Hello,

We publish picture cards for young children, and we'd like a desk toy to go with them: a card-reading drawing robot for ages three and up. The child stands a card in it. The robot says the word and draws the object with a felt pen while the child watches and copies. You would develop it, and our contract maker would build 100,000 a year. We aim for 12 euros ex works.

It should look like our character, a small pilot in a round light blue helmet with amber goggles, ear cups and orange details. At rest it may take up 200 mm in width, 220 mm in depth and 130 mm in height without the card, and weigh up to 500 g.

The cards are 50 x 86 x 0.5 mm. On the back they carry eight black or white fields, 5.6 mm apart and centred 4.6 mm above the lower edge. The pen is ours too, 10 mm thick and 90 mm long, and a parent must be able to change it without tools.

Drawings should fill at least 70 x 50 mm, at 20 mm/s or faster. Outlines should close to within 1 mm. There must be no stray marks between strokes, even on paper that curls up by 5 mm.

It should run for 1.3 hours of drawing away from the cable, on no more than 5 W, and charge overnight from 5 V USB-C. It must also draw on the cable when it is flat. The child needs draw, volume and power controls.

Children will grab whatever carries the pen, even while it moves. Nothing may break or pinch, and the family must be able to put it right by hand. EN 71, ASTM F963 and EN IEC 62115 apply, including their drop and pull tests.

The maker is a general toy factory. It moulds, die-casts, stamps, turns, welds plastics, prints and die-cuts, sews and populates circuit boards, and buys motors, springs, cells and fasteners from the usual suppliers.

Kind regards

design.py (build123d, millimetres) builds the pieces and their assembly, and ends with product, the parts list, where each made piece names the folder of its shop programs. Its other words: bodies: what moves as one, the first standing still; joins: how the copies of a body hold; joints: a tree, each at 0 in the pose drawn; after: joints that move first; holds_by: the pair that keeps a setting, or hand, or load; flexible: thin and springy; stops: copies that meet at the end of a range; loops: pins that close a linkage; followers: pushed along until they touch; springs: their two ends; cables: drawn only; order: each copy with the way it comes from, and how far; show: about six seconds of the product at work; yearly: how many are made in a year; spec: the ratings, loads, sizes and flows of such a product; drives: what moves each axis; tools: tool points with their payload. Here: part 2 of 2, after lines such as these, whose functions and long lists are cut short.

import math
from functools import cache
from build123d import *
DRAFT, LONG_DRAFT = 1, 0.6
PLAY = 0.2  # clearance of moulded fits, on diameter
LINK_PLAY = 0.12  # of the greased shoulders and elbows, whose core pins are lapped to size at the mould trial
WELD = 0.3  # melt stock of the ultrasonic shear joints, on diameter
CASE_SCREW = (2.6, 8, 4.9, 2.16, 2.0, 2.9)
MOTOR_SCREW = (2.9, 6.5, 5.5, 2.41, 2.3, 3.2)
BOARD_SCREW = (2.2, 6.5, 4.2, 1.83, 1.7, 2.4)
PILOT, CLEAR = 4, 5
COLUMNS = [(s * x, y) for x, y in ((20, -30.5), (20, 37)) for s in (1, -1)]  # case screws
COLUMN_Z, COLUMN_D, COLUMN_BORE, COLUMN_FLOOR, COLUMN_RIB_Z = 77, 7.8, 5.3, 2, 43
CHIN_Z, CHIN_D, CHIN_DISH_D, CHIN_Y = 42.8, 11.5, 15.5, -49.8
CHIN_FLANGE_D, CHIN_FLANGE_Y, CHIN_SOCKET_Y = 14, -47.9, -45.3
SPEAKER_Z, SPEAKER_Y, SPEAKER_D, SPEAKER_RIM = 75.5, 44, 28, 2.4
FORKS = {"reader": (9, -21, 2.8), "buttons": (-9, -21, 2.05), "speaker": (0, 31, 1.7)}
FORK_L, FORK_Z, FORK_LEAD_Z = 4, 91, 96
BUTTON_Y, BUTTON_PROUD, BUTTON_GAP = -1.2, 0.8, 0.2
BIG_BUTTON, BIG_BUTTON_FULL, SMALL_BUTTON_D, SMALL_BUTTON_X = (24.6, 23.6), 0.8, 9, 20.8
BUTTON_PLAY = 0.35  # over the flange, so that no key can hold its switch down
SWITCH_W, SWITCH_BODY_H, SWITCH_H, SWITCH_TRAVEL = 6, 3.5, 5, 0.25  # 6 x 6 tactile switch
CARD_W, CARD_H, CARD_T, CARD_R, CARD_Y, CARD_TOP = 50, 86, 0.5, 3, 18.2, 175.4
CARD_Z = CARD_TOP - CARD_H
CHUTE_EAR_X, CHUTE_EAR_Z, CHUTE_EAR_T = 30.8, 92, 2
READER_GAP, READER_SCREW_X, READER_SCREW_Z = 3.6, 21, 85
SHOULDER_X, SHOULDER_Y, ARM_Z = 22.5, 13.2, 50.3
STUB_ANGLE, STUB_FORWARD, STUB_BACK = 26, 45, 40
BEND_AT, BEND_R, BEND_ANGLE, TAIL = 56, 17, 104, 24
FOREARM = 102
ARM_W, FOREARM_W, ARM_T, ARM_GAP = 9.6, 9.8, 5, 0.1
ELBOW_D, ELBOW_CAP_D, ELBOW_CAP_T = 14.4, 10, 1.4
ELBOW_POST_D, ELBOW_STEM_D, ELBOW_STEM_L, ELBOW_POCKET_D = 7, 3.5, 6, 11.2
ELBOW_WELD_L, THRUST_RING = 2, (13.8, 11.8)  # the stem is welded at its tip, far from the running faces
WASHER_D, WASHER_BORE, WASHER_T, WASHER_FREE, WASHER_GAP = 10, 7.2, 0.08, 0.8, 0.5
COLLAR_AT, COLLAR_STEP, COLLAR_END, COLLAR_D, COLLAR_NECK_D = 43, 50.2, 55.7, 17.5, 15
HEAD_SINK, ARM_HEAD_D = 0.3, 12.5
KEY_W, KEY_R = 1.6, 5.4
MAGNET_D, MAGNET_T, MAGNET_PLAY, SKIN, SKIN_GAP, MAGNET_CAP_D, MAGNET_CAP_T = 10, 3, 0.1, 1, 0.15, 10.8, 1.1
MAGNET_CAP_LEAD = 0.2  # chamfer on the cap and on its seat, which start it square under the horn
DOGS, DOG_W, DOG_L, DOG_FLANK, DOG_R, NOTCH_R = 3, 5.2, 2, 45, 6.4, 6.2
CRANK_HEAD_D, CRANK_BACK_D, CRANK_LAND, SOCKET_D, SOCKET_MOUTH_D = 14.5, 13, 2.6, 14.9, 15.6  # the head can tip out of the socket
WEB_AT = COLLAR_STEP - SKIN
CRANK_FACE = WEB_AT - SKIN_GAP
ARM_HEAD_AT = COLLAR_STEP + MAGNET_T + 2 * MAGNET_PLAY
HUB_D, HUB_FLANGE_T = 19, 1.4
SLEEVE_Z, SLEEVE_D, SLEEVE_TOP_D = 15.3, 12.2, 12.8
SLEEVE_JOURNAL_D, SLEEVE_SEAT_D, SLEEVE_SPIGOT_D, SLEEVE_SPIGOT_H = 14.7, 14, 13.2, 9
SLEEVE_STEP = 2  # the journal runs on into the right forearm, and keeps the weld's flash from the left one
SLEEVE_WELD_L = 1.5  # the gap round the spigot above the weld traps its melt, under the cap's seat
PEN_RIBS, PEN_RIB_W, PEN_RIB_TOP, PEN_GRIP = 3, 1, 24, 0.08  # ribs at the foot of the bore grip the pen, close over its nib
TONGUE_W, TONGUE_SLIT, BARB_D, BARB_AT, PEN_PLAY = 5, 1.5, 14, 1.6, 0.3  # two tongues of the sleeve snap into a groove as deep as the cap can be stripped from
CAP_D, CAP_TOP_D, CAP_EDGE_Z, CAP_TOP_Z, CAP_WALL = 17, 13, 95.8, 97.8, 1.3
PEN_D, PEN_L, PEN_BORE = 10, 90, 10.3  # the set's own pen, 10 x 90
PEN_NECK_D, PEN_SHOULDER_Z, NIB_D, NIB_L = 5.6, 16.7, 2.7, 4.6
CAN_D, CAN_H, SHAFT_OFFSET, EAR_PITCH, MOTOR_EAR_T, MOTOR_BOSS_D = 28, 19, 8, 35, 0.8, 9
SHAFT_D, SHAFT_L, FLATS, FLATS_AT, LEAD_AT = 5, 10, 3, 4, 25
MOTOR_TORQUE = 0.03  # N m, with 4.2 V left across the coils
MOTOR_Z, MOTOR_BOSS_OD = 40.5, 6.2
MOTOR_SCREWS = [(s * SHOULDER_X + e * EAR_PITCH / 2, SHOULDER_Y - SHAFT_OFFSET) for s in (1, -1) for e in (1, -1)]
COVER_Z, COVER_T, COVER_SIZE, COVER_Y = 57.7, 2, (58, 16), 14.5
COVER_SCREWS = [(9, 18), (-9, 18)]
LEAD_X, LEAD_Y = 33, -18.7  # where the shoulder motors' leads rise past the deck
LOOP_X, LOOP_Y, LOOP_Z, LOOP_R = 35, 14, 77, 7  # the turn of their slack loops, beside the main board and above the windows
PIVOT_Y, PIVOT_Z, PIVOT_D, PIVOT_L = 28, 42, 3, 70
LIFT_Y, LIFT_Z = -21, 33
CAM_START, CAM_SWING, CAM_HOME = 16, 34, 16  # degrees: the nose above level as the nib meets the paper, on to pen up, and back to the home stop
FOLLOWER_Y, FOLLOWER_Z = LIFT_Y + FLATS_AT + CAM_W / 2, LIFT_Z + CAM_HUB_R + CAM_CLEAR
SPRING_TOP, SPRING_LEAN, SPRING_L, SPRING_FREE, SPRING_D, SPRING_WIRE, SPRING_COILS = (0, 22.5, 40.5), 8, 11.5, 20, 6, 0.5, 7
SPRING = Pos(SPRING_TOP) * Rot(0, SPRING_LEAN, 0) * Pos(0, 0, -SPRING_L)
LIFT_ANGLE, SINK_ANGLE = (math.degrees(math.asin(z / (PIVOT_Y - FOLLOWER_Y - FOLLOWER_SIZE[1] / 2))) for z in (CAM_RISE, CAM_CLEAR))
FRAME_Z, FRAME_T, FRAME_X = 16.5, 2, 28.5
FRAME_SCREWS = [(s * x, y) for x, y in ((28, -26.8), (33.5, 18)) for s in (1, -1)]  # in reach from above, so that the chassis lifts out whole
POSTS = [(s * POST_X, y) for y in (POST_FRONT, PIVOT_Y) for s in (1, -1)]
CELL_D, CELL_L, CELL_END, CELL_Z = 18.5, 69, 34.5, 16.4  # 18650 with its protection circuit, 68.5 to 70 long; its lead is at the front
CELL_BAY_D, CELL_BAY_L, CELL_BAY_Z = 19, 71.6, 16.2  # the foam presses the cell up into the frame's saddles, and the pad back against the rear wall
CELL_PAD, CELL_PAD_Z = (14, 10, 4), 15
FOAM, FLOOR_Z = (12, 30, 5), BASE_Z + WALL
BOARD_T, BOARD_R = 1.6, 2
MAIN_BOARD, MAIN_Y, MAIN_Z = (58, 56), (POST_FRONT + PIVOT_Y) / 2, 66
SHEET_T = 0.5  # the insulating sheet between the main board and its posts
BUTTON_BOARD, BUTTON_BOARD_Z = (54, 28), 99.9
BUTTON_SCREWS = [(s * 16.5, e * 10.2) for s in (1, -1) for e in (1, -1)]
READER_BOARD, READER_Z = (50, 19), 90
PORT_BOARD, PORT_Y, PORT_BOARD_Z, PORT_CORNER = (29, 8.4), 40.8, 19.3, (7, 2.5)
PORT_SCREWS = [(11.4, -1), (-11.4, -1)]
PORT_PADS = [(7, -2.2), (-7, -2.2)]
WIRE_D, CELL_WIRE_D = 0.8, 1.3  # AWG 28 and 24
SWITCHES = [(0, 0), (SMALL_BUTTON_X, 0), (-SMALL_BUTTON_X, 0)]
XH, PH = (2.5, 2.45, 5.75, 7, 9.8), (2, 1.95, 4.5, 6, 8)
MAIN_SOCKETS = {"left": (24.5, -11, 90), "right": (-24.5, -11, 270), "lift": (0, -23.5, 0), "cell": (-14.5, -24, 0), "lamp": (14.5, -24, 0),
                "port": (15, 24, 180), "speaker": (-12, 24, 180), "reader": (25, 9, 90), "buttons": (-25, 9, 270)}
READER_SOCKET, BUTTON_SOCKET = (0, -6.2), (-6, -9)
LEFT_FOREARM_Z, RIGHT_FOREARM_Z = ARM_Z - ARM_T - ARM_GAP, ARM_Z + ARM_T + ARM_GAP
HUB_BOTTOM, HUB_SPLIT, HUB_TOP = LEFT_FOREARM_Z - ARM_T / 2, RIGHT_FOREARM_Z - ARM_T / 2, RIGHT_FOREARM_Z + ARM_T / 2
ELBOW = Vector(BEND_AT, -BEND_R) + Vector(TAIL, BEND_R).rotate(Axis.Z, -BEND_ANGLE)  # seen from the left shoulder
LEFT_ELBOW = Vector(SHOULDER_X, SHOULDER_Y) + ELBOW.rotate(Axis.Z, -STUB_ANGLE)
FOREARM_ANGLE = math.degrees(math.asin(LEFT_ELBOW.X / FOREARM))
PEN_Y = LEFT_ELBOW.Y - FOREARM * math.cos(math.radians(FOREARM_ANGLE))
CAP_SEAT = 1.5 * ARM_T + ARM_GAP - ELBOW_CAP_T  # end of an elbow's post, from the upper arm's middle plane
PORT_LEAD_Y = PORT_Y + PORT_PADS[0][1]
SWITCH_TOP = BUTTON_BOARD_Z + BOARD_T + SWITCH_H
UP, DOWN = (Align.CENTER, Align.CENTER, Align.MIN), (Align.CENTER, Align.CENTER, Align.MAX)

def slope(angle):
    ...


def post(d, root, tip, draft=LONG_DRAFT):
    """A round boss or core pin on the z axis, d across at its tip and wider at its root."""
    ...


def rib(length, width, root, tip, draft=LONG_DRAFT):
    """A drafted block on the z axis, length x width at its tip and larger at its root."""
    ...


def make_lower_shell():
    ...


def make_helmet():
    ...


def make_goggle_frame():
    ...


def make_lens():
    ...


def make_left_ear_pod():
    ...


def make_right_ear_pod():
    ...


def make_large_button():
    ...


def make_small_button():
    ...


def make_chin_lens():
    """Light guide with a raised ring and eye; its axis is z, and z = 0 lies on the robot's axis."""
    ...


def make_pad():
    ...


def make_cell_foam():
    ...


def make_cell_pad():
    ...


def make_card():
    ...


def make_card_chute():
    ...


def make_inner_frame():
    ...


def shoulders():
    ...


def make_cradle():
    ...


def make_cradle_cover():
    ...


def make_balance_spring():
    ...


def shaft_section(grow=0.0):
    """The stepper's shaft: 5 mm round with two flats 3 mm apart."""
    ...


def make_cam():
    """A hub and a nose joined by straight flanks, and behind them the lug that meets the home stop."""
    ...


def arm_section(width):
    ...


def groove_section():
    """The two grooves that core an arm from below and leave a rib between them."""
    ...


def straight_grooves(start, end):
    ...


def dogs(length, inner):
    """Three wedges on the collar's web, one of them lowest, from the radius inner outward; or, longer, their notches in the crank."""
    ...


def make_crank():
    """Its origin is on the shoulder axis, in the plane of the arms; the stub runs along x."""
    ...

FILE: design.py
def make_magnet_cap():
    with BuildPart() as part:
        Cylinder(MAGNET_CAP_D / 2, MAGNET_CAP_T, align=UP)
        chamfer(part.edges().sort_by(Axis.Z)[0], MAGNET_CAP_LEAD)
    return part.part


def make_collar():
    """A closed web parts the crank's socket from the magnet's pocket, which the upper arm's head shuts."""
    with BuildPart() as part:
        with BuildSketch() as section:
            big, neck, seat, pocket = COLLAR_D / 2, COLLAR_NECK_D / 2, (ARM_HEAD_D - WELD) / 2, (MAGNET_D + MAGNET_PLAY) / 2
            Polygon((COLLAR_AT, SOCKET_MOUTH_D / 2), (COLLAR_AT, big), (COLLAR_STEP, big - 0.1), (COLLAR_STEP, neck + 0.1), (COLLAR_END, neck), (COLLAR_END, seat + 0.3),
                    (COLLAR_END - 0.3, seat), (ARM_HEAD_AT, seat), (ARM_HEAD_AT, pocket + 0.3), (ARM_HEAD_AT - 0.3, pocket + 0.03), (COLLAR_STEP, pocket), (COLLAR_STEP, 0),
                    (WEB_AT, 0), (WEB_AT, SOCKET_D / 2), align=None)
            fillet(section.vertices().sort_by_distance((COLLAR_STEP, big, 0))[0], 0.9)
            fillet(section.vertices().sort_by_distance((COLLAR_AT, big, 0))[0], 0.4)
        revolve(axis=Axis.X)
        with Locations(Plane((0, 0, KEY_R + 0.75), x_dir=(0, 1, 0), z_dir=(1, 0, 0))):
            add(rib(KEY_W - 0.15, 1.35, ARM_HEAD_AT, COLLAR_END - HEAD_SINK))
        add(dogs(DOG_L, DOG_R))
    return part.part


def arm_head():
    """The disc on an upper arm that is welded into the collar, with the slot for its key."""
    r, back = ARM_HEAD_D / 2, COLLAR_END - HEAD_SINK + 0.1
    with BuildPart() as part:
        with BuildSketch():
            Polygon((ARM_HEAD_AT - 0.16, 0), (ARM_HEAD_AT, r - 0.3), (ARM_HEAD_AT + 0.3, r), (back - 0.25, r), (back, 0), align=None)
        revolve(axis=Axis.X)
        with Locations((ARM_HEAD_AT, 0, KEY_R - 0.1)):
            Box(ARM_HEAD_D, KEY_W + 0.1, ARM_HEAD_D, align=UP, mode=Mode.SUBTRACT)
    return part.part


def upper_arm(side):
    """In the crank's coordinates. The left arm (1) carries its forearm underneath, the right one (-1) on top."""
    elbow, start = (ELBOW.X, side * ELBOW.Y), COLLAR_END - 1
    with BuildLine() as path:
        stub = Line((start, 0), (BEND_AT, 0))
        bend = JernArc(stub @ 1, stub % 1, BEND_R, -side * BEND_ANGLE)
        Line(bend @ 1, elbow)
    with BuildLine() as groove_path:
        tail = Line(bend @ 1, bend @ 1 + (bend % 1) * (TAIL - ELBOW_D / 2))
        add(bend)
    with BuildPart() as grooves:
        for groove in (Plane.YZ.offset(BEND_AT) * groove_section()).faces():
            sweep(groove, groove_path.line)
        for end, way in ((bend @ 0, bend % 0), (tail @ 1, -(tail % 1))):
            split(bisect_by=Plane(end - Vector(0, 0, ARM_T), z_dir=way - Vector(0, 0, slope(DRAFT))), keep=Keep.TOP)
    with BuildPart() as part:
        sweep(Plane.YZ.offset(start) * arm_section(ARM_W), path.line)
        add(grooves.part, mode=Mode.SUBTRACT)
        add(arm_head())
        with Locations(Pos(*elbow) * Rot(90 + 90 * side, 0, 0)):
            add(elbow_boss())
            add(elbow_pockets(), mode=Mode.SUBTRACT)
    return part.part


def elbow_boss():
    with BuildPart() as part:
        Cylinder(ELBOW_D / 2, ARM_T)
        fillet(part.edges().sort_by(Axis.Z)[0], 0.4)
        with BuildSketch(Plane.XY.offset(ARM_T / 2)):
            Circle(THRUST_RING[0] / 2)
            Circle(THRUST_RING[1] / 2, mode=Mode.SUBTRACT)
        extrude(amount=ARM_GAP)
        add(post(ELBOW_POST_D - 2 * (CAP_SEAT - ARM_T / 2) * slope(LONG_DRAFT), ARM_T / 2, CAP_SEAT))
        chamfer(part.edges().sort_by(Axis.Z)[-1], 0.3)
    return part.part


def elbow_pockets():
    half = ARM_T / 2
    with BuildPart() as part:
        with BuildSketch(Plane.XY.offset(half)):
            Circle(ELBOW_POCKET_D / 2)
            Circle(ELBOW_POST_D / 2 + 0.3, mode=Mode.SUBTRACT)
        extrude(amount=-2.9)
        add(post(ELBOW_STEM_D - WELD, CAP_SEAT, CAP_SEAT - ELBOW_STEM_L - 0.5))
        add(post(ELBOW_STEM_D + PLAY, CAP_SEAT + 1, CAP_SEAT - ELBOW_STEM_L + ELBOW_WELD_L))
    return part.part


@cache
def make_left_upper_arm():
    return upper_arm(1)


@cache
def make_right_upper_arm():
    return upper_arm(-1)


def forearm(side):
    """From the elbow along x to the pen. The left one (1) turns on the sleeve; the right one (-1) holds it."""
    half, lean = ARM_T / 2, slope(LONG_DRAFT)
    top = HUB_SPLIT - ARM_GAP - LEFT_FOREARM_Z if side > 0 else half
    bore, reach = (SLEEVE_JOURNAL_D + PLAY, top) if side > 0 else (SLEEVE_JOURNAL_D, SLEEVE_STEP - half)
    with BuildPart() as part:
        extrude(Plane.YZ * arm_section(FOREARM_W), amount=FOREARM)
        add(straight_grooves(ELBOW_D / 2, FOREARM - HUB_D / 2), mode=Mode.SUBTRACT)
        Cylinder(ELBOW_D / 2, ARM_T)
        with Locations((FOREARM, 0)):
            add([post(HUB_D - 2 * z * lean * s, 0, z) for z, s in ((top, 1), (-half, -1))])
            add([post(SLEEVE_SEAT_D - WELD, -half, top), post(bore, -half, reach), post(bore, -half, 0.4 - half, 45)], mode=Mode.SUBTRACT)
        with Locations(Rot(90 + 90 * side, 0, 0) * Pos(0, 0, half)):
            CounterBoreHole((ELBOW_POST_D + LINK_PLAY) / 2, (ELBOW_CAP_D + 0.4) / 2, ELBOW_CAP_T + WASHER_GAP, ARM_T)
    return part.part


@cache
def make_left_forearm():
    return forearm(1)


@cache
def make_right_forearm():
    return forearm(-1)


def make_elbow_cap():
    """z = 0 is the face that bears on the post."""
    with BuildPart() as part:
        Cylinder(ELBOW_CAP_D / 2, ELBOW_CAP_T, align=UP)
        add(post(ELBOW_STEM_D, 0, -ELBOW_STEM_L))
        chamfer(part.edges().sort_by(Axis.Z)[0], 0.4)
        fillet(part.edges().sort_by(Axis.Z)[-1], 0.3)
    return part.part


def barb_ring(play):
    """The barbs' section, turned about the pen: it leads in at 20 degrees and lets go at 50. With play, the cap's groove."""
    root, tip, z = SLEEVE_SPIGOT_D / 2 - 0.1, BARB_D / 2 + play / 10, HUB_TOP + SLEEVE_SPIGOT_H - BARB_AT
    with BuildPart() as part:
        with BuildSketch(Plane.XZ):
            Polygon((root, z - 0.2 - (tip - root) / slope(50)), (tip, z - 0.2), (tip, z + play), (root, z + play + (tip - root) / slope(20)), align=None)
        revolve(axis=Axis.Z)
    return part.part


def make_pen_sleeve():
    flange, top, lean = HUB_BOTTOM - ARM_GAP, HUB_TOP + SLEEVE_SPIGOT_H, slope(LONG_DRAFT)
    mouth, step = PEN_BORE / 2 + (top - PEN_SHOULDER_Z) * lean, HUB_SPLIT + SLEEVE_STEP
    crest, root, trap = (PEN_D - PEN_GRIP) / 2, PEN_BORE / 2 + 0.2, step + SLEEVE_WELD_L
    journal, seat, spigot, neck = SLEEVE_JOURNAL_D / 2, SLEEVE_SEAT_D / 2, SLEEVE_SPIGOT_D / 2, PEN_NECK_D / 2 + 0.15
    with BuildPart() as part:
        with BuildSketch(Plane.XZ) as section:
            Polygon((neck, SLEEVE_Z), (SLEEVE_D / 2, SLEEVE_Z), (SLEEVE_TOP_D / 2 + 0.05, flange - HUB_FLANGE_T), (HUB_D / 2, flange - HUB_FLANGE_T), (HUB_D / 2, flange),
                    (journal + lean * (HUB_SPLIT - flange), flange), (journal - lean * SLEEVE_STEP, step), (seat + lean * SLEEVE_WELD_L, step), (seat, trap),
                    (spigot + lean * (top - trap), trap), (spigot, top - 0.3), (spigot - 0.3, top), (mouth, top), (PEN_BORE / 2, PEN_SHOULDER_Z), (neck, PEN_SHOULDER_Z), align=None)
            fillet(section.vertices().sort_by_distance((SLEEVE_D / 2, SLEEVE_Z, 0))[0], 1.3)
            fillet(section.vertices().sort_by_distance((HUB_D / 2, flange - HUB_FLANGE_T, 0))[0], 0.4)
        revolve(axis=Axis.Z)
        for k in range(PEN_RIBS):
            with BuildSketch(Plane.YZ.rotated((0, 0, 360 * k / PEN_RIBS))):
                Polygon((crest, PEN_SHOULDER_Z), (root, PEN_SHOULDER_Z), (root, PEN_RIB_TOP), (crest, PEN_RIB_TOP - 3), align=None)
            extrude(amount=PEN_RIB_W / 2, both=True)
        add(barb_ring(0) & Solid.make_box(HUB_D, TONGUE_W + TONGUE_SLIT, top, Plane((-HUB_D / 2, -(TONGUE_W + TONGUE_SLIT) / 2, 0))))
        with GridLocations(0, TONGUE_W + TONGUE_SLIT, 1, 2):
            add(rib(HUB_D, TONGUE_SLIT, top, HUB_TOP + 0.3), mode=Mode.SUBTRACT)
    return part.part


def make_pen_cap():
    bore, ceiling = SLEEVE_SPIGOT_D / 2 + 0.05, CAP_EDGE_Z - 0.2
    with BuildPart() as part:
        with BuildSketch(Plane.XZ) as section:
            with BuildLine():
                Polyline((0, CAP_TOP_Z), (0, CAP_TOP_Z - CAP_WALL - 0.3), (PEN_BORE / 2 - 0.1, ceiling - 0.7), (PEN_BORE / 2 + 0.1, PEN_L), (bore, HUB_TOP + SLEEVE_SPIGOT_H + 0.5),
                         (bore + SLEEVE_SPIGOT_H * slope(LONG_DRAFT), HUB_TOP + 0.4), (bore + 0.5, HUB_TOP), (CAP_D / 2, HUB_TOP), (CAP_TOP_D / 2, CAP_EDGE_Z))
                TangentArc((0, CAP_TOP_Z), (CAP_TOP_D / 2, CAP_EDGE_Z), tangent=(1, 0))
            make_face()
            fillet(section.vertices().sort_by_distance((CAP_TOP_D / 2, CAP_EDGE_Z, 0))[0], 0.8)
        revolve(axis=Axis.Z)
        add(barb_ring(PLAY), mode=Mode.SUBTRACT)
        add(post(2.4, CAP_TOP_Z - 1, PEN_L + PEN_PLAY, DRAFT))
    return part.part


def board(size, holes, thickness=BOARD_T):
    with BuildPart() as part:
        with BuildSketch():
            RectangleRounded(*size, BOARD_R)
            with Locations(*holes):
                Circle(BOARD_SCREW[CLEAR] / 2, mode=Mode.SUBTRACT)
        extrude(amount=thickness)
    return part.part


MAIN_HOLES = [(x, y - MAIN_Y) for x, y in POSTS]
READER_HOLES = [(s * READER_SCREW_X, READER_SCREW_Z - READER_Z) for s in (1, -1)]


def make_main_board():
    return board(MAIN_BOARD, MAIN_HOLES)


def make_board_sheet():
    return board(MAIN_BOARD, MAIN_HOLES, SHEET_T)


def make_button_board():
    return board(BUTTON_BOARD, BUTTON_SCREWS)


def make_reader_board():
    return board(READER_BOARD, READER_HOLES)


def port_outline():
    x, y = PORT_BOARD[0] / 2, PORT_BOARD[1] / 2
    along, across = PORT_CORNER
    return [(-x, -y), (x, -y), (x, y - across), (x - along, y), (along - x, y), (-x, y - across)]


def make_port_board():
    with BuildPart() as part:
        with BuildSketch():
            Polygon(*port_outline(), align=None)
            with Locations(*PORT_SCREWS):
                Circle(BOARD_SCREW[CLEAR] / 2, mode=Mode.SUBTRACT)
        extrude(amount=BOARD_T)
    return part.part


# Bought parts


def make_stepper():
    with BuildPart() as part:
        with Locations((0, -SHAFT_OFFSET)):
            Cylinder(CAN_D / 2, CAN_H, align=DOWN)
        fillet(part.edges().sort_by(Axis.Z)[0], 1)
        with BuildSketch():
            with Locations((0, -SHAFT_OFFSET)):
                SlotCenterToCenter(EAR_PITCH, 7)
                with GridLocations(EAR_PITCH, 0, 2, 1):
                    Circle(2.1, mode=Mode.SUBTRACT)
        extrude(amount=-MOTOR_EAR_T)
        with Locations((0, 4 - LEAD_AT, -0.5)):
            Box(14.6, 8, 16.5, align=DOWN)
        Cylinder(MOTOR_BOSS_D / 2, 1.5, align=UP)
        with Locations((0, 0, -3)):
            Cylinder(SHAFT_D / 2 + 0.03, SHAFT_L, align=UP, mode=Mode.SUBTRACT)
    return part.part


def make_stepper_shaft():
    with BuildPart() as part:
        extrude(shaft_section(), amount=SHAFT_L)
        with Locations((0, 0, FLATS_AT)):
            Cylinder(SHAFT_D / 2, FLATS_AT + 2.95, align=DOWN)
    return part.part


def make_screw(size):
    d, length, head, high = size[:4]
    with BuildPart() as part:
        with BuildSketch(Plane.XZ):
            Polygon((0, -length), (0.1 * d, -length), (d / 2, 0.8 * d - length), (d / 2, 0), (head / 2, 0), (head / 2, 0.58 * high), (head / 3, high), (0, high), align=None)
        revolve(axis=Axis.Z)
        for turn in (0, 90):
            with Locations(Pos(0, 0, high) * Rot(0, 0, turn)):
                Box(0.55 * head, 0.13 * head, high, mode=Mode.SUBTRACT)
    return part.part


def make_pin(d, length, edge):
    with BuildPart() as part:
        Cylinder(d / 2, length, align=UP)
        chamfer(part.edges().filter_by(GeomType.CIRCLE), edge)
    return part.part


def make_wave_washer():
    """Three waves, as fitted: the cap has pressed them down from their free height."""
    def rim(d):
        turns = [k * math.pi / 12 for k in range(24)]
        return Edge.make_spline([Vector(d / 2 * math.cos(t), d / 2 * math.sin(t), (WASHER_GAP - WASHER_T) * math.sin(1.5 * t) ** 2) for t in turns],
                                periodic=True, parameters=list(range(25)))
    with BuildPart() as part:
        extrude(Face.make_surface_from_curves(rim(WASHER_BORE), rim(WASHER_D)), amount=WASHER_T, dir=(0, 0, 1))
    return part.part


def make_speaker():
    """z = 0 is the front of the rim."""
    with BuildPart() as part:
        with BuildSketch(Plane.XZ):
            r = SPEAKER_D / 2
            Polygon((0, -0.6), (4, -1.4), (r - 2, -0.6), (r - 2, 0), (r, 0), (r, -SPEAKER_RIM), (r - 3, -SPEAKER_RIM), (7.5, -3.4), (7.5, -5), (0, -5), align=None)
        revolve(axis=Axis.Z)
    return part.part


def make_led():
    with BuildPart() as part:
        Cylinder(1.5, 5.16, align=UP)
        fillet(part.edges().sort_by(Axis.Z)[-1], 1.45)
        Cylinder(1.9, 1, align=UP)
        with GridLocations(2.54, 0, 2, 1):
            Box(0.5, 0.5, 4, align=DOWN)  # as sold: the legs are cropped to 2.5 and sleeved with the lead
    return part.part


def make_switch():
    with BuildPart() as part:
        Box(SWITCH_W, SWITCH_W, SWITCH_BODY_H, align=UP)
        with Locations((0, 0, SWITCH_BODY_H)):
            Hole(1.8, 2 + SWITCH_TRAVEL)
    return part.part


def make_switch_plunger():
    with BuildPart() as part:
        with Locations((0, 0, SWITCH_BODY_H - 2)):
            Cylinder(1.75, SWITCH_H - SWITCH_BODY_H + 2, align=UP)
    return part.part


def make_socket(series, ways):
    pitch, end, width, height, _ = series
    length = (ways - 1) * pitch + 2 * end
    with BuildPart() as part:
        Box(length, width, height, align=UP)
        with Locations((0, 0, 1.5)):
            Box(length - 1.2, width - 1.2, height, align=UP, mode=Mode.SUBTRACT)
        with Locations((0, width / 2, 2.5)):
            Box(length - 4, 2, height, align=UP, mode=Mode.SUBTRACT)
    return part.part


def make_plug(series, ways):
    pitch, end, width, _, mated = series
    length = (ways - 1) * pitch + 2 * end
    with BuildPart() as part:
        with Locations((0, 0, 1.5)):
            Box(length - 1.2, width - 1.16, mated - 1.5, align=UP)
        chamfer(part.edges().group_by(Axis.Z)[0], 0.3)
        with Locations((0, width / 2 - 0.6, 2.8)):
            Box(length - 4.2, 1, mated - 2.8, align=UP)
        with Locations((0, 0, mated)):
            Box(length, width - 1.2, 0.8, align=DOWN)
    return part.part


def make_pen():
    with BuildPart() as part:
        with BuildSketch(Plane.XZ) as section:
            nib, neck = NIB_D / 2, PEN_NECK_D / 2
            Polygon((nib, NIB_L), (2, NIB_L), (2.1, 10), (neck, 11.5), (neck, PEN_SHOULDER_Z), (PEN_D / 2, PEN_SHOULDER_Z), (PEN_D / 2, PEN_L), (0, PEN_L),
                    (0, 2 * NIB_L), (nib, 2 * NIB_L), align=None)
            fillet([v for v in section.vertices() if v.X > neck + 1], 0.8)
        revolve(axis=Axis.Z)
    return part.part


def make_nib():
    with BuildPart() as part:
        with BuildSketch(Plane.XZ):
            with BuildLine():
                Polyline((0.3, 0), (0, 0), (0, 2 * NIB_L), (NIB_D / 2, 2 * NIB_L), (NIB_D / 2, NIB_L - 0.5))
                TangentArc((NIB_D / 2, NIB_L - 0.5), (0.3, 0), tangent=(0, -1))
            make_face()
        revolve(axis=Axis.Z)
    return part.part


# Places
FLIP = Rot(180, 0, 0)
LEFT_ARM = Pos(SHOULDER_X, SHOULDER_Y, ARM_Z) * Rot(0, 0, -STUB_ANGLE)
RIGHT_ARM = Pos(-SHOULDER_X, SHOULDER_Y, ARM_Z) * Rot(0, 0, 180 + STUB_ANGLE)
ARMS = [LEFT_ARM, RIGHT_ARM]
LIFT = Pos(0, LIFT_Y, LIFT_Z) * Rot(-90, 0, 0)
PEN = Pos(0, PEN_Y)
ELBOW_CAPS = [Pos(LEFT_ELBOW.X, LEFT_ELBOW.Y, ARM_Z - CAP_SEAT) * FLIP, Pos(-LEFT_ELBOW.X, LEFT_ELBOW.Y, ARM_Z + CAP_SEAT)]
CHIN = Pos(0, 0, CHIN_Z) * Rot(90, 0, 0)
MAIN = Pos(0, MAIN_Y, MAIN_Z)
BUTTONS = Pos(0, BUTTON_Y, BUTTON_BOARD_Z)
READER = Pos(0, CARD_Y + READER_GAP + BOARD_T, READER_Z) * Rot(90, 0, 0)
PORT = Pos(0, PORT_Y, PORT_BOARD_Z)
SOCKET = {name: MAIN * Pos(x, y, BOARD_T) * Rot(0, 0, turn) for name, (x, y, turn) in MAIN_SOCKETS.items()}
SOCKET["reader board"] = READER * Pos(*READER_SOCKET, BOARD_T)
SOCKET["button board"] = BUTTONS * Pos(*BUTTON_SOCKET) * FLIP
CONNECTORS = {"XH5": (XH, 5, ["left", "right", "lift"]), "PH2": (PH, 2, ["lamp", "port", "speaker"]), "PH3": (PH, 3, ["cell"]),
              "PH4": (PH, 4, ["buttons", "button board"]), "PH7": (PH, 7, ["reader", "reader board"])}


def sockets(kind, make):
    series, ways, names = CONNECTORS[kind]
    shape = make(series, ways)
    return [SOCKET[name] * shape for name in names]


if __name__ == "__main__":
    stepper, shaft, crank, collar, elbow_cap = make_stepper(), make_stepper_shaft(), make_crank(), make_collar(), make_elbow_cap()
    magnet, small_button, switch, plunger = make_pin(MAGNET_D, MAGNET_T, 0.15), make_small_button(), make_switch(), make_switch_plunger()
    case_screw, motor_screw, board_screw = make_screw(CASE_SCREW), make_screw(MOTOR_SCREW), make_screw(BOARD_SCREW)
    magnet_cap, wave_washer = make_magnet_cap(), make_wave_washer()
    assembly = Compound(children=[
        Location() * make_lower_shell(),  # Lower shell-1
        Location() * make_helmet(),  # Helmet-1
        Location() * make_goggle_frame(),  # Goggle frame-1
        Location() * make_lens(),  # Lens-1
        Location() * make_left_ear_pod(),  # Left ear pod-1
        Location() * make_right_ear_pod(),  # Right ear pod-1
        Location() * make_large_button(),  # Large button-1
        Location() * small_button,  # Small button-1
        Rot(0, 0, 180 - 2 * math.degrees(math.atan2(BUTTON_Y, SMALL_BUTTON_X))) * small_button,  # Small button-2
        CHIN * make_chin_lens(),  # Chin lens-1
        CHIN * Pos(0, 0, -CHIN_SOCKET_Y - 1) * make_led(),  # Chin LED-1
        Location() * make_pad(),  # Pad-1
        Pos(0, CARD_Y) * make_card_chute(),  # Card chute-1
        Pos(0, CARD_Y + CARD_T / 2, CARD_Z + CARD_H / 2) * Rot(90, 0, 0) * make_card(),  # Card-1
        Pos(0, SPEAKER_Y, SPEAKER_Z) * Rot(-90, 0, 0) * make_speaker(),  # Speaker-1
        Pos(0, 0, FLOOR_Z) * make_cell_foam(),  # Cell foam-1
        Pos(0, CELL_END - CELL_BAY_L, CELL_PAD_Z) * Rot(-90, 0, 0) * make_cell_pad(),  # Cell pad-1
        Pos(0, CELL_END - CELL_L, CELL_Z) * Rot(-90, 0, 0) * make_pin(CELL_D, CELL_L, 0.6),  # Cell-1
        Location() * make_inner_frame(),  # Inner frame-1
        Location() * make_cradle(),  # Cradle-1
        Location() * make_cradle_cover(),  # Cradle cover-1
        SPRING * make_balance_spring(),  # Balance spring-1
        Pos(-PIVOT_L / 2, PIVOT_Y, PIVOT_Z) * Rot(0, 90, 0) * make_pin(PIVOT_D, PIVOT_L, 0.5),  # Pivot pin-1
        *[Pos(x, y, MOTOR_Z) * stepper for x, y in shoulders()],  # Stepper
        LIFT * stepper,  # Stepper-3
        *[arm * Pos(0, 0, MOTOR_Z - ARM_Z) * shaft for arm in ARMS],  # Stepper shaft
        LIFT * shaft,  # Stepper shaft-3
        LIFT * make_cam(),  # Cam-1
        *[arm * crank for arm in ARMS],  # Crank
        *[arm * collar for arm in ARMS],  # Collar
        *[arm * Pos(x, 0) * Rot(0, turn, 0) * magnet for arm in ARMS for x, turn in ((CRANK_FACE - MAGNET_CAP_T, -90), (COLLAR_STEP, 90))],  # Magnet
        *[arm * Pos(CRANK_FACE - MAGNET_CAP_T, 0) * Rot(0, 90, 0) * magnet_cap for arm in ARMS],  # Magnet cap
        LEFT_ARM * make_left_upper_arm(),  # Left upper arm-1
        RIGHT_ARM * make_right_upper_arm(),  # Right upper arm-1
        Pos(LEFT_ELBOW.X, LEFT_ELBOW.Y, LEFT_FOREARM_Z) * Rot(0, 0, -90 - FOREARM_ANGLE) * make_left_forearm(),  # Left forearm-1
        Pos(-LEFT_ELBOW.X, LEFT_ELBOW.Y, RIGHT_FOREARM_Z) * Rot(0, 0, FOREARM_ANGLE - 90) * make_right_forearm(),  # Right forearm-1
        *[place * elbow_cap for place in ELBOW_CAPS],  # Elbow cap
        *[place * Pos(0, 0, -WASHER_GAP) * wave_washer for place in ELBOW_CAPS],  # Wave washer
        PEN * make_pen_sleeve(),  # Pen sleeve-1
        PEN * make_pen_cap(),  # Pen cap-1
        PEN * make_pen(),  # Pen-1
        PEN * make_nib(),  # Pen nib-1
        MAIN * make_main_board(),  # Main board-1
        BUTTONS * make_button_board(),  # Button board-1
        READER * make_reader_board(),  # Reader board-1
        PORT * make_port_board(),  # Port board-1
        MAIN * Pos(0, 0, -SHEET_T) * make_board_sheet(),  # Board sheet-1
        *[BUTTONS * Pos(x, y, BOARD_T) * switch for x, y in SWITCHES],  # Switch
        *[BUTTONS * Pos(x, y, BOARD_T) * plunger for x, y in SWITCHES],  # Switch plunger
        *sockets("XH5", make_socket),  # XH5 socket
        *sockets("XH5", make_plug),  # XH5 plug
        *sockets("PH2", make_socket),  # PH2 socket
        *sockets("PH2", make_plug),  # PH2 plug
        *sockets("PH3", make_socket),  # PH3 socket
        *sockets("PH3", make_plug),  # PH3 plug
        *sockets("PH4", make_socket),  # PH4 socket
        *sockets("PH4", make_plug),  # PH4 plug
        *sockets("PH7", make_socket),  # PH7 socket
        *sockets("PH7", make_plug),  # PH7 plug
        *[Pos(x, y, COLUMN_Z - COLUMN_FLOOR) * FLIP * case_screw for x, y in COLUMNS],  # Case screw
        *[Pos(x, y, FRAME_Z + FRAME_T) * case_screw for x, y in FRAME_SCREWS],  # Frame screw
        *[Pos(x, y, COVER_Z + COVER_T) * case_screw for x, y in COVER_SCREWS],  # Cover screw
        *[Pos(x, y, MOTOR_Z - MOTOR_EAR_T) * FLIP * motor_screw for x, y in MOTOR_SCREWS],  # Motor screw
        *[LIFT * Pos(s * EAR_PITCH / 2, -SHAFT_OFFSET, -MOTOR_EAR_T) * FLIP * motor_screw for s in (1, -1)],  # Motor screw
        *[MAIN * Pos(x, y, BOARD_T) * board_screw for x, y in MAIN_HOLES],  # Main board screw
        *[BUTTONS * Pos(x, y) * FLIP * board_screw for x, y in BUTTON_SCREWS],  # Button board screw
        *[READER * Pos(x, y) * FLIP * board_screw for x, y in READER_HOLES],  # Reader screw
        *[PORT * Pos(x, y, BOARD_T) * board_screw for x, y in PORT_SCREWS],  # Port screw
        *[Pos(s * CHUTE_EAR_X, CARD_Y, CHUTE_EAR_Z) * FLIP * board_screw for s in (1, -1)],  # Chute screw
    ])


def shoulder_angles(x, y):
    angles, upper = {}, ELBOW.length
    posed = math.atan2(LEFT_ELBOW.Y - SHOULDER_Y, LEFT_ELBOW.X - SHOULDER_X)
    for name, side in (("left shoulder", 1), ("right shoulder", -1)):
        dx, dy = side * x - SHOULDER_X, y - SHOULDER_Y
        far = math.hypot(dx, dy)
        angles[name] = round(math.degrees(math.atan2(dy, dx) + math.acos((upper ** 2 + far ** 2 - FOREARM ** 2) / (2 * upper * far)) - posed), 1)
    return angles


def plug_end(name, series, way=-1):
    """Where a lead enters its plug (or, with way = 1, leaves it), and the step from one contact to the next."""
    top = Plane(SOCKET[name] * Pos(0, 0, series[-1]))
    return "frame", top.origin, top.z_dir * way, top.x_dir * series[0]


def over_to(name, series, x, y):
    """A lead that rises at x, y beside the main board and arches over into its plug."""
    end = plug_end(name, series)
    rise, across = Vector(x, y, end[1].Z + 1), Vector(end[1].X - x, end[1].Y - y)
    return [("frame", rise, TOP), ("frame", rise + across / 2 + Vector(0, 0, across.length / 2), across, end[3] * 0.6), end]


def loom(colours, *way, d=WIRE_D):
    """One wire of each colour. They lie side by side at the points of way that give a step, and in a round bundle at the others."""
    wires, count = [[] for _ in colours], len(colours)
    heading, side = Vector(way[0][2]).normalized(), Vector(way[0][3]).normalized()
    for body, at, ahead, *step in way:
        ahead = Vector(ahead).normalized()
        side, heading = side - (heading + ahead) * side.dot(ahead) / (1 + heading.dot(ahead)), ahead
        for k, wire in enumerate(wires):
            bundled = side.rotate(Axis((0, 0, 0), ahead), 180 + 360 * k / count) * (d + 0.05) / (2 * math.sin(math.pi / count))
            wire.append([body, list(Vector(at) + (Vector(step[0]) * (k - (count - 1) / 2) if step else bundled)), list(ahead)])
    return [{"d": d, "finish": f"{colour} plastic", "through": wire} for colour, wire in zip(colours, wires)]


def shoulder_lead(name, s):
    """It runs back toward the axle and returns to its plug in a free loop, so that it neither holds the pen up nor tires as the cradle tilts."""
    x, low, high = s * LOOP_X, LOOP_Z - LOOP_R, LOOP_Z + LOOP_R
    loop = [((s * LEAD_X, LEAD_Y, low - LOOP_R), TOP), ((x, LEAD_Y + LOOP_R, low), BACK), ((x, LOOP_Y, low), BACK), ((x, LOOP_Y + LOOP_R, LOOP_Z), TOP), ((x, LOOP_Y, high), FRONT)]
    return loom(COILS, ("cradle", (s * 27, SHOULDER_Y - LEAD_AT, 31), FRONT, (WIRE_D + 0.05, 0, 0)), ("cradle", (s * (LEAD_X - 0.7), LEAD_Y + 2.2, 33.5), (s, -0.4, 1)),
                ("cradle", (s * LEAD_X, LEAD_Y, 43), TOP), *[("frame", at, way) for at, way in loop], plug_end(name, XH))


def fork(name, way):
    x, y, _ = FORKS[name]
    return [("frame", (x + s * way * FORK_L / 2, y, FORK_LEAD_Z), (way, 0, 0)) for s in (-1, 1)]


def head_lead(name, s):
    """From its fork, the spare length of the reader's (1) or the buttons' (-1) loom lies folded over its own side of the main board."""
    fold = [((16, -15, 95), BACK), ((16, 3, 94), BACK), ((16, 8, 89), BELOW), ((16, 3, 84), FRONT), ((15, -7, 84), FRONT), ((19, -11.5, 87), (1, 0, 0.6)),
            ((23, -6, 90), BACK), ((25, 5, 89), BACK)]
    return [*fork(name, s), *[("frame", (s * x, y, z), (s * u, v, w)) for (x, y, z), (u, v, w) in fold], plug_end(name, PH)]


def made(folder, finish, material="ABS", **more):
    return {"folder": folder, "material": material, "finish": finish, **more}


def copies(name, count):
    return [f"{name}-{k}" for k in range(1, count + 1)]


def put(names, way, travel):
    return {"put": [names] if isinstance(names, str) else names, "from": list(way), "travel": travel}


def first(*names):
    return {"put": list(names)}


BLUE, ORANGE, GREEN = "#9fc9ea plastic", "#e0861c plastic", "#1f7a3f plastic"
TOP, BELOW, FRONT, BACK = (0, 0, 1), (0, 0, -1), (0, -1, 0), (0, 1, 0)
COILS, PAIR = ("blue", "#e58fb4", "yellow", "orange", "red"), ("red", "black")
LEFT_OUT, RIGHT_OUT = (Plane(arm).x_dir for arm in ARMS)
STEPPER = "28BYJ-48 geared stepper motor 5 V 1 W, 64:1 gearbox, with five-wire lead"
SWITCH = "tactile switch 6 x 6 x 5 SMD, 12 V 50 mA, with its own return dome"
FELT_PEN = "felt pen 10 x 90, black"
KEYS = {"draw key": ("Large button-1", 1), "volume key": ("Small button-1", 2), "power key": ("Small button-2", 3)}
MAIN_PLUGS = {name: f"{kind} plug-{k}" for kind, (_, _, names) in CONNECTORS.items() for k, name in enumerate(names, 1) if name in MAIN_SOCKETS}
SOCKET_BOARD = {f"{kind} socket-{k}": "Main board-1" if name in MAIN_SOCKETS else f"{name.capitalize()}-1"
                for kind, (_, _, names) in CONNECTORS.items() for k, name in enumerate(names, 1)}
CABIN = [(-30, -118), (30, -118), (30, -76), (-30, -76), (-30, -118)]

product = {
    "name": "Card-reading drawing robot",
    "yearly": 100000,
    "pieces": {
        "Lower shell": made("lower_shell", BLUE),
        "Helmet": made("helmet", BLUE),
        "Goggle frame": made("goggle_frame", BLUE),

        "Lens": made("lens", "#b8580c plastic", "PC", set=True),
        "Left ear pod": made("left_ear_pod", BLUE, set=True),
        "Right ear pod": made("right_ear_pod", BLUE, set=True),
        "Large button": made("large_button", ORANGE),
        "Small button": made("small_button", ORANGE),
        "Chin lens": made("chin_lens", "#1f9fd6 plastic", "PC"),
        "Pad": made("pad", "#b9c2c9 rubber", "rubber"),
        "Card chute": made("card_chute", "black plastic"),
        "Card": made("card", "#d5e5e7 plastic", "card"),
        "Cell foam": made("cell_foam", "black foam", "foam"),
        "Cell pad": made("cell_pad", "black foam", "foam"),
        "Inner frame": made("inner_frame", ORANGE),
        "Cradle": made("cradle", ORANGE),
        "Cradle cover": made("cradle_cover", ORANGE),
        "Balance spring": made("balance_spring", "stainless steel", "stainless steel 304"),
        "Cam": made("cam", "white plastic", "acetal (POM)"),
        "Crank": made("crank", BLUE),
        "Magnet cap": made("magnet_cap", BLUE),
        "Collar": made("collar", ORANGE),
        "Left upper arm": made("left_upper_arm", BLUE),
        "Right upper arm": made("right_upper_arm", BLUE),
        "Left forearm": made("left_forearm", BLUE),
        "Right forearm": made("right_forearm", BLUE),
        "Elbow cap": made("elbow_cap", BLUE),
        "Pen sleeve": made("pen_sleeve", BLUE),
        "Pen cap": made("pen_cap", BLUE, "PP"),
        "Main board": made("main_board", GREEN, "FR4"),
        "Button board": made("button_board", GREEN, "FR4"),
        "Reader board": made("reader_board", GREEN, "FR4"),
        "Port board": made("port_board", GREEN, "FR4"),
        "Board sheet": made("board_sheet", "black plastic", "PC"),
        "Stepper": {"bought": STEPPER, "finish": "zinc steel", "material": "steel", "grams": 33},
        "Stepper shaft": {"bought": STEPPER, "finish": "brass", "material": "brass", "grams": 1.5},
        "Cell": {"bought": "18650 lithium-ion cell 3.7 V 1800 mAh with protection circuit, NTC thermistor and three-wire lead", "finish": "#2f6fc4 plastic", "grams": 42},
        "Speaker": {"bought": "speaker 28 mm 8 ohm 1 W", "finish": "black plastic", "grams": 6},
        "Chin LED": {"bought": "LED 3", "finish": "clear"},
        "Switch": {"bought": SWITCH, "finish": "black plastic", "grams": 0.2},
        "Switch plunger": {"bought": SWITCH, "finish": "black plastic", "grams": 0.05},
        "Magnet": {"bought": f"MAGNET {MAGNET_D}x{MAGNET_T}"},
        "Pivot pin": {"bought": f"plain steel axle {PIVOT_D} h9 x {PIVOT_L}, chamfered", "finish": "zinc steel", "material": "steel", "grams": 4.2},
        "Wave washer": {"bought": f"wave washer {WASHER_BORE} x {WASHER_D} x {WASHER_T}, three waves, {WASHER_FREE} high when free, 2.2 N at {WASHER_GAP}", "finish": "stainless steel",
                        "material": "stainless spring steel 301", "grams": 0.03, "flexible": True},
        "Pen": {"bought": FELT_PEN, "finish": "white plastic", "material": "PP", "grams": 4.9},
        "Pen nib": {"bought": FELT_PEN, "finish": "black plastic", "material": "polyester fibre", "grams": 0.1},
        **{f"{kind} {part}": {"bought": f"JST {kind[:2]} {ways}-way {what}, 2 A", "finish": "white plastic", "material": "PA6", "grams": round(0.1 * ways, 1)}
           for kind, (_, ways, _) in CONNECTORS.items() for part, what in (("socket", "board header"), ("plug", "crimp housing"))},
        **{f"{use} screw": {"bought": f"TAPPING {size[0]}x{size[1]}"}
           for size, uses in ((CASE_SCREW, ("Case", "Frame", "Cover")), (MOTOR_SCREW, ("Motor",)), (BOARD_SCREW, ("Main board", "Button board", "Reader", "Port", "Chute")))
           for use in uses},
    },
    "bodies": {
        "frame": ["Lower shell-1"],
        "cam": ["Cam-1", "Stepper shaft-3"],
        "cradle": ["Cradle-1", "Cradle cover-1", *copies("Stepper", 2), *copies("Motor screw", 4), *copies("Cover screw", 2)],
        "left arm": ["Crank-1", "Stepper shaft-1", "Magnet-1", "Magnet cap-1", "Magnet-2", "Collar-1", "Left upper arm-1", "Elbow cap-1", "Wave washer-1"],
        "right arm": ["Crank-2", "Stepper shaft-2", "Magnet-3", "Magnet cap-2", "Magnet-4", "Collar-2", "Right upper arm-1", "Elbow cap-2", "Wave washer-2"],
        "left forearm": ["Left forearm-1"],
        "right forearm": ["Right forearm-1", "Pen sleeve-1", "Pen cap-1", "Pen-1", "Pen nib-1"],
        **{key: [cap, f"Switch plunger-{k}"] for key, (cap, k) in KEYS.items()},
    },
    "joins": [
        ["Lens-1", "Helmet-1", "stake"], ["Left ear pod-1", "Helmet-1", "stake"], ["Right ear pod-1", "Helmet-1", "stake"],
        ["Speaker-1", "Helmet-1", "glue"], ["Chin lens-1", "Lower shell-1", "glue"], ["Chin LED-1", "Chin lens-1", "glue"],
        ["Pad-1", "Lower shell-1", "glue"], ["Cell foam-1", "Lower shell-1", "glue"], ["Cell pad-1", "Lower shell-1", "glue"],
        ["Card-1", "Card chute-1", "rests"], ["Cam-1", "Stepper shaft-3", "press"],
        *[join for k, arm in ((1, "Left upper arm-1"), (2, "Right upper arm-1")) for join in (
            [f"Crank-{k}", f"Stepper shaft-{k}", "press"], [f"Magnet cap-{k}", f"Crank-{k}", "weld"],
            [f"Collar-{k}", f"Crank-{k}", "magnet"], [f"Collar-{k}", arm, "weld"], [f"Elbow cap-{k}", arm, "weld"])],
        ["Pen sleeve-1", "Right forearm-1", "weld"], ["Pen-1", "Pen sleeve-1", "press"], ["Pen cap-1", "Pen sleeve-1", "snap"],
        *[[switch, "Button board-1", "solder"] for switch in copies("Switch", 3)],
        # A child's finger reaches beneath the main board through the windows: a sheet covers it, its sockets' tails are cropped to 0.5 below it before
        # soldering, and each ends inside a smooth dome of solder, 0.8 high at most
        *[[socket, on, "solder"] for socket, on in SOCKET_BOARD.items()],
        *[[socket.replace("socket", "plug"), socket, "press"] for socket in SOCKET_BOARD],  # held by their contacts and a friction lock
    ],
    "joints": [
        {"name": "lift cam", "type": "hinge", "on": "frame", "moves": "cam", "at": [0, FOLLOWER_Y, LIFT_Z], "axis": [0, -1, 0], "range": [-CAM_HOME, CAM_SWING]},
        # Below 0 the paper ends the fall: the pen carries the cradle, and the cam turns on home. A hand can tilt it a few degrees further up
        {"name": "pen lift", "type": "hinge", "on": "frame", "moves": "cradle", "at": [0, PIVOT_Y, PIVOT_Z], "axis": [-1, 0, 0], "range": [-round(SINK_ANGLE, 1), round(LIFT_ANGLE + 0.05, 1)]},
        *[{"name": f"{side} shoulder", "type": "hinge", "on": "cradle", "moves": f"{side} arm", "at": [s * SHOULDER_X, SHOULDER_Y, ARM_Z], "axis": [0, 0, s],
           "range": [STUB_ANGLE - STUB_FORWARD, STUB_ANGLE + STUB_BACK], "after": {f"{other} shoulder": 0}}  # the other stepper holds its arm meanwhile
          for side, other, s in (("left", "right", 1), ("right", "left", -1))],
        # The elbows have no stops and do not turn all round: the closed linkage bounds them
        *[{"name": f"{side} elbow", "type": "hinge", "on": f"{side} arm", "moves": f"{side} forearm", "at": [s * LEFT_ELBOW.X, LEFT_ELBOW.Y, ARM_Z], "axis": [0, 0, s]}
          for side, s in (("left", 1), ("right", -1))],
        # A key lies loose on its switch's plunger, which does not follow it up to the shell
        *[{"name": key, "type": "slide", "on": "frame", "moves": key, "at": [SWITCHES[k - 1][0], BUTTON_Y, SWITCH_TOP], "axis": [0, 0, -1], "range": [-BUTTON_PLAY, SWITCH_TRAVEL],
           "holds_by": [f"Switch plunger-{k}", f"Switch-{k}"]} for key, (_, k) in KEYS.items()],
    ],
    "loops": [{"between": ["left forearm", "right forearm"], "at": [0, PEN_Y, HUB_SPLIT], "axis": [0, 0, 1]}],
    "followers": [{"joint": "pen lift", "between": ["Cradle-1", "Cam-1"], "toward": -1}],
    "springs": [{"copy": "Balance spring-1", "from": ["frame", list(SPRING.position)], "to": ["cradle", list(SPRING_TOP)]}],
    "stops": [
        {"joint": "lift cam", "at": -CAM_HOME, "between": ["Cam-1", "Inner frame-1"]},
        *[{"joint": f"{side} shoulder", "at": STUB_ANGLE - STUB_FORWARD, "between": [f"Crank-{k}", "Cradle-1"]} for side, k in (("left", 1), ("right", 2))],
        *[stop for key, (cap, k) in KEYS.items() for stop in ({"joint": key, "at": -BUTTON_PLAY, "between": [cap, "Helmet-1"]},
                                                              {"joint": key, "at": SWITCH_TRAVEL, "between": [f"Switch plunger-{k}", f"Switch-{k}"]})],
    ],
    "drives": [{"joint": joint, "by": [f"Stepper-{k}", f"Stepper shaft-{k}"], "rated": MOTOR_TORQUE, "peak": MOTOR_TORQUE, "speed": speed, "brake": False}
               for joint, k, speed in (("left shoulder", 1, 60), ("right shoulder", 2, 60), ("lift cam", 3, 80))],
    "tools": [{"on": "Pen sleeve-1", "at": [0, PEN_Y, 0], "payload_kg": 0.005}],
    # Rails: USB-C 5 V, 1.5 A, from the port board through the port lead to the TP4056 charger (0.3 A) and, by a diode, to the system rail.
    #   Cell 3.0 to 4.2 V, 1.3 A at most, through its protection circuit, the cell lead (plus, minus, thermistor), a 2 A resettable fuse and
    #   a MOSFET to the system rail. The MOSFET opens on the cable, so that the robot draws from the port and the cell only charges.
    #   5 V, 0.7 A, from the MT3608 step-up stage, for the three steppers; 3.3 V, 0.15 A, from the AP2112 for controller, flash and reader.
    # Left, right and lift stepper: one ULN2003 each, 0.2 A, by its own five-wire lead. They have no brake or encoder, and home against stops.
    #   The controller leads each shoulder by half its gears' backlash, which is measured on the test figure and stored, toward the flank that
    #   the friction of both elbows and the nib loads. That is not always the way it turns: the other arm can drag it ahead of its motor.
    # Speaker: PAM8302 amplifier, speaker lead. Chin LED: a spare ULN2003 channel, lamp lead.
    #   The controller reads the port's voltage and the charger's two status pins: the lamp pulses while it charges, and is steady when full.
    # Eight reflective sensors: two supply groups and four timed controller inputs, reader loom. Three keys: controller inputs, button loom.
    # There is no emergency stop: the power key has the controller switch off the step-up stage and every driver.
    "cables": [
        *shoulder_lead("left", 1),
        *shoulder_lead("right", -1),
        *loom(COILS, ("frame", (0, -35, LIFT_Z + LEAD_AT), TOP, (WIRE_D + 0.05, 0, 0)), *over_to("lift", XH, 0, -35)),
        *loom((*PAIR, "white"), ("frame", (0, CELL_END - CELL_L, 23), FRONT, (CELL_WIRE_D + 0.05, 0, 0)), ("frame", (-7, -41.5, 23.5), (-1, 0, 0.1)), ("frame", (-15, -39.5, 30.5), (-0.4, 0.1, 1)),
              ("frame", (-17.2, -39, 46), TOP), ("frame", (-13, -35, 64), (0.25, 0.25, 1)), *over_to("cell", PH, -12, -34), d=CELL_WIRE_D),
        *loom(PAIR[::-1], ("frame", (0, -42.5, CHIN_Z), TOP, (2.54, 0, 0)), ("frame", (5, -41, 59), (0.5, 0.2, 1)), *over_to("lamp", PH, 12, -34)),
        *loom(PAIR, ("frame", (0, PORT_LEAD_Y, PORT_BOARD_Z + BOARD_T), TOP, (-2 * PORT_PADS[0][0], 0, 0)), ("frame", (7, PORT_LEAD_Y - 3, 50), TOP),
              *over_to("port", PH, 7, PORT_LEAD_Y - 3), d=CELL_WIRE_D),
        # Beyond their forks the helmet's three leads are long enough for it to lie on its back behind the body while they are plugged in.
        *loom(PAIR, ("frame", (-5, SPEAKER_Y - SPEAKER_RIM, SPEAKER_Z + 10.5), FRONT, (-2.5, 0, 0)), ("frame", (-6.5, 35, 91), (0, -0.7, 1)), *fork("speaker", 1),
              ("frame", (9, 31, 91), BELOW), ("frame", (4, 33, 86), (-1, 0.3, 0)), ("frame", (-2, 32, 83), (0, -0.5, -1)), ("frame", (3, 28.5, 80), (1, 0, 0)),
              ("frame", (7, 28, 84), TOP), ("frame", (2, 28, 88), (-1, 0, 0)), ("frame", (-8, 28, 86), (-1, 0, -0.6)), plug_end("speaker", PH)),
        *loom(("yellow", "green", "blue", "white", "red", "orange", "black"), plug_end("reader board", PH, 1), ("frame", (2, -3, 88), (0, -1, 0.4)),
              ("frame", (2, -15, 94), (0, -1, 0.4)), *head_lead("reader", 1)),
        *loom(("yellow", "green", "blue", "black"), plug_end("button board", PH, 1), ("frame", (-5, -14.5, 86), FRONT), ("frame", (-2.5, -20, 91), TOP), *head_lead("buttons", -1)),
    ],
    "order": [
        first("Lower shell-1"),
        {"group": "lamp", "steps": [first("Chin lens-1"), put("Chin LED-1", BACK, 10)]},
        put("@lamp", BACK, 15),
        put("Port board-1", TOP, 60), put(copies("Port screw", 2), TOP, 60),
        put("Cell foam-1", TOP, 75), put("Cell pad-1", TOP, 70), put("Cell-1", TOP, 75),
        {"group": "chassis", "steps": [
            first("Inner frame-1"), put(["Stepper-3", "Stepper shaft-3"], FRONT, 20), put(["Motor screw-5", "Motor screw-6"], FRONT, 30),
            put("Cam-1", BACK, 12), put("Balance spring-1", Plane(SPRING).z_dir, 40),
            {"group": "drive", "steps": [
                first("Cradle-1"), put(["Stepper-1", "Stepper shaft-1"], BELOW, 20), put(["Stepper-2", "Stepper shaft-2"], BELOW, 20), put(copies("Motor screw", 4), BELOW, 30),
                *[step for k, out in ((1, LEFT_OUT), (2, RIGHT_OUT)) for step in (
                    {"group": f"crank {k}", "steps": [first(f"Crank-{k}"), put(f"Magnet-{2 * k - 1}", out, 8), put(f"Magnet cap-{k}", out, 8)]}, put(f"@crank {k}", TOP, 18))],
                put("Cradle cover-1", TOP, 10), put(copies("Cover screw", 2), TOP, 12)]},
            put("@drive", TOP, 50), put("Pivot pin-1", (1, 0, 0), 90),
            {"group": "controller", "steps": [first("Main board-1"), put([s for s, on in SOCKET_BOARD.items() if on == "Main board-1"], TOP, 10)]},
            put("Board sheet-1", TOP, 15), put("@controller", TOP, 15), put(copies("Main board screw", 4), TOP, 20)]},
        put("@chassis", TOP, 65), put(copies("Frame screw", 4), TOP, 70),
        put([plug for name, plug in MAIN_PLUGS.items() if name not in FORKS], TOP, 12),
        {"group": "head", "steps": [
            first("Helmet-1"),
            {"group": "goggles", "steps": [first("Goggle frame-1"), put("Lens-1", FRONT, 20)]},
            put("@goggles", FRONT, 30), put("Left ear pod-1", (1, 0, 0), 15), put("Right ear pod-1", (-1, 0, 0), 15),
            put("Speaker-1", BELOW, 35), put(["Large button-1", *copies("Small button", 2)], BELOW, 65),
            {"group": "keypad", "steps": [first("Button board-1"), *[put([f"Switch-{k}", f"Switch plunger-{k}"], TOP, 8) for k in (1, 2, 3)],
                                          put("PH4 socket-2", BELOW, 8), put("PH4 plug-2", BELOW, 10)]},
            put("@keypad", BELOW, 55), put(copies("Button board screw", 4), BELOW, 55),
            {"group": "reader", "steps": [first("Reader board-1"), put("PH7 socket-2", FRONT, 8), put("Card chute-1", FRONT, 15),
                                          put(copies("Reader screw", 2), BACK, 10), put("PH7 plug-2", FRONT, 10)]},
            put("@reader", BELOW, 50), put(copies("Chute screw", 2), BELOW, 45)]},
        put([MAIN_PLUGS[name] for name in FORKS], TOP, 12),  # the finished head lies in a nest behind the body, and the sockets are open from above
        put("@head", TOP, 35), put(copies("Case screw", 4), BELOW, 85), put("Pad-1", BELOW, 5),
        *[step for k, side, out, way in ((1, "Left", LEFT_OUT, BELOW), (2, "Right", RIGHT_OUT, TOP)) for step in (
            {"group": f"arm {k}", "steps": [first(f"Collar-{k}"), put(f"Magnet-{2 * k}", out, 8), put(f"{side} upper arm-1", out, 8),
                                            put(f"{side} forearm-1", way, 12), put(f"Wave washer-{k}", way, 8), put(f"Elbow cap-{k}", way, 10)]},
            put(f"@arm {k}", out, 25))],
        put("Pen sleeve-1", BELOW, 25), put(["Pen-1", "Pen nib-1"], TOP, 70), put("Pen cap-1", TOP, 40), put("Card-1", TOP, 30),
    ],
    "show": [
        {"move": {"draw key": SWITCH_TRAVEL}, "seconds": 0.2},
        {"move": {"draw key": 0, "lift cam": CAM_SWING}, "seconds": 0.65, "steady": True},
        {"move": shoulder_angles(*CABIN[0]), "seconds": 0.7},
        {"move": {"lift cam": 0}, "seconds": 0.65, "steady": True},
        *[{"move": shoulder_angles(x0 + (x1 - x0) * t, y0 + (y1 - y0) * t), "seconds": 0.45, "steady": True}
          for (x0, y0), (x1, y1) in zip(CABIN, CABIN[1:]) for t in (0.5, 1)],
        {"move": {"lift cam": CAM_SWING}, "seconds": 0.65, "steady": True},
        {"move": {"left shoulder": 0, "right shoulder": 0}, "seconds": 0.7},
        {"move": {"lift cam": 0}, "seconds": 0.65, "steady": True},
    ],
    "spec": {"grams": 423, "volts": 3.7, "watts": 5, "run_hours": 1.3},
}
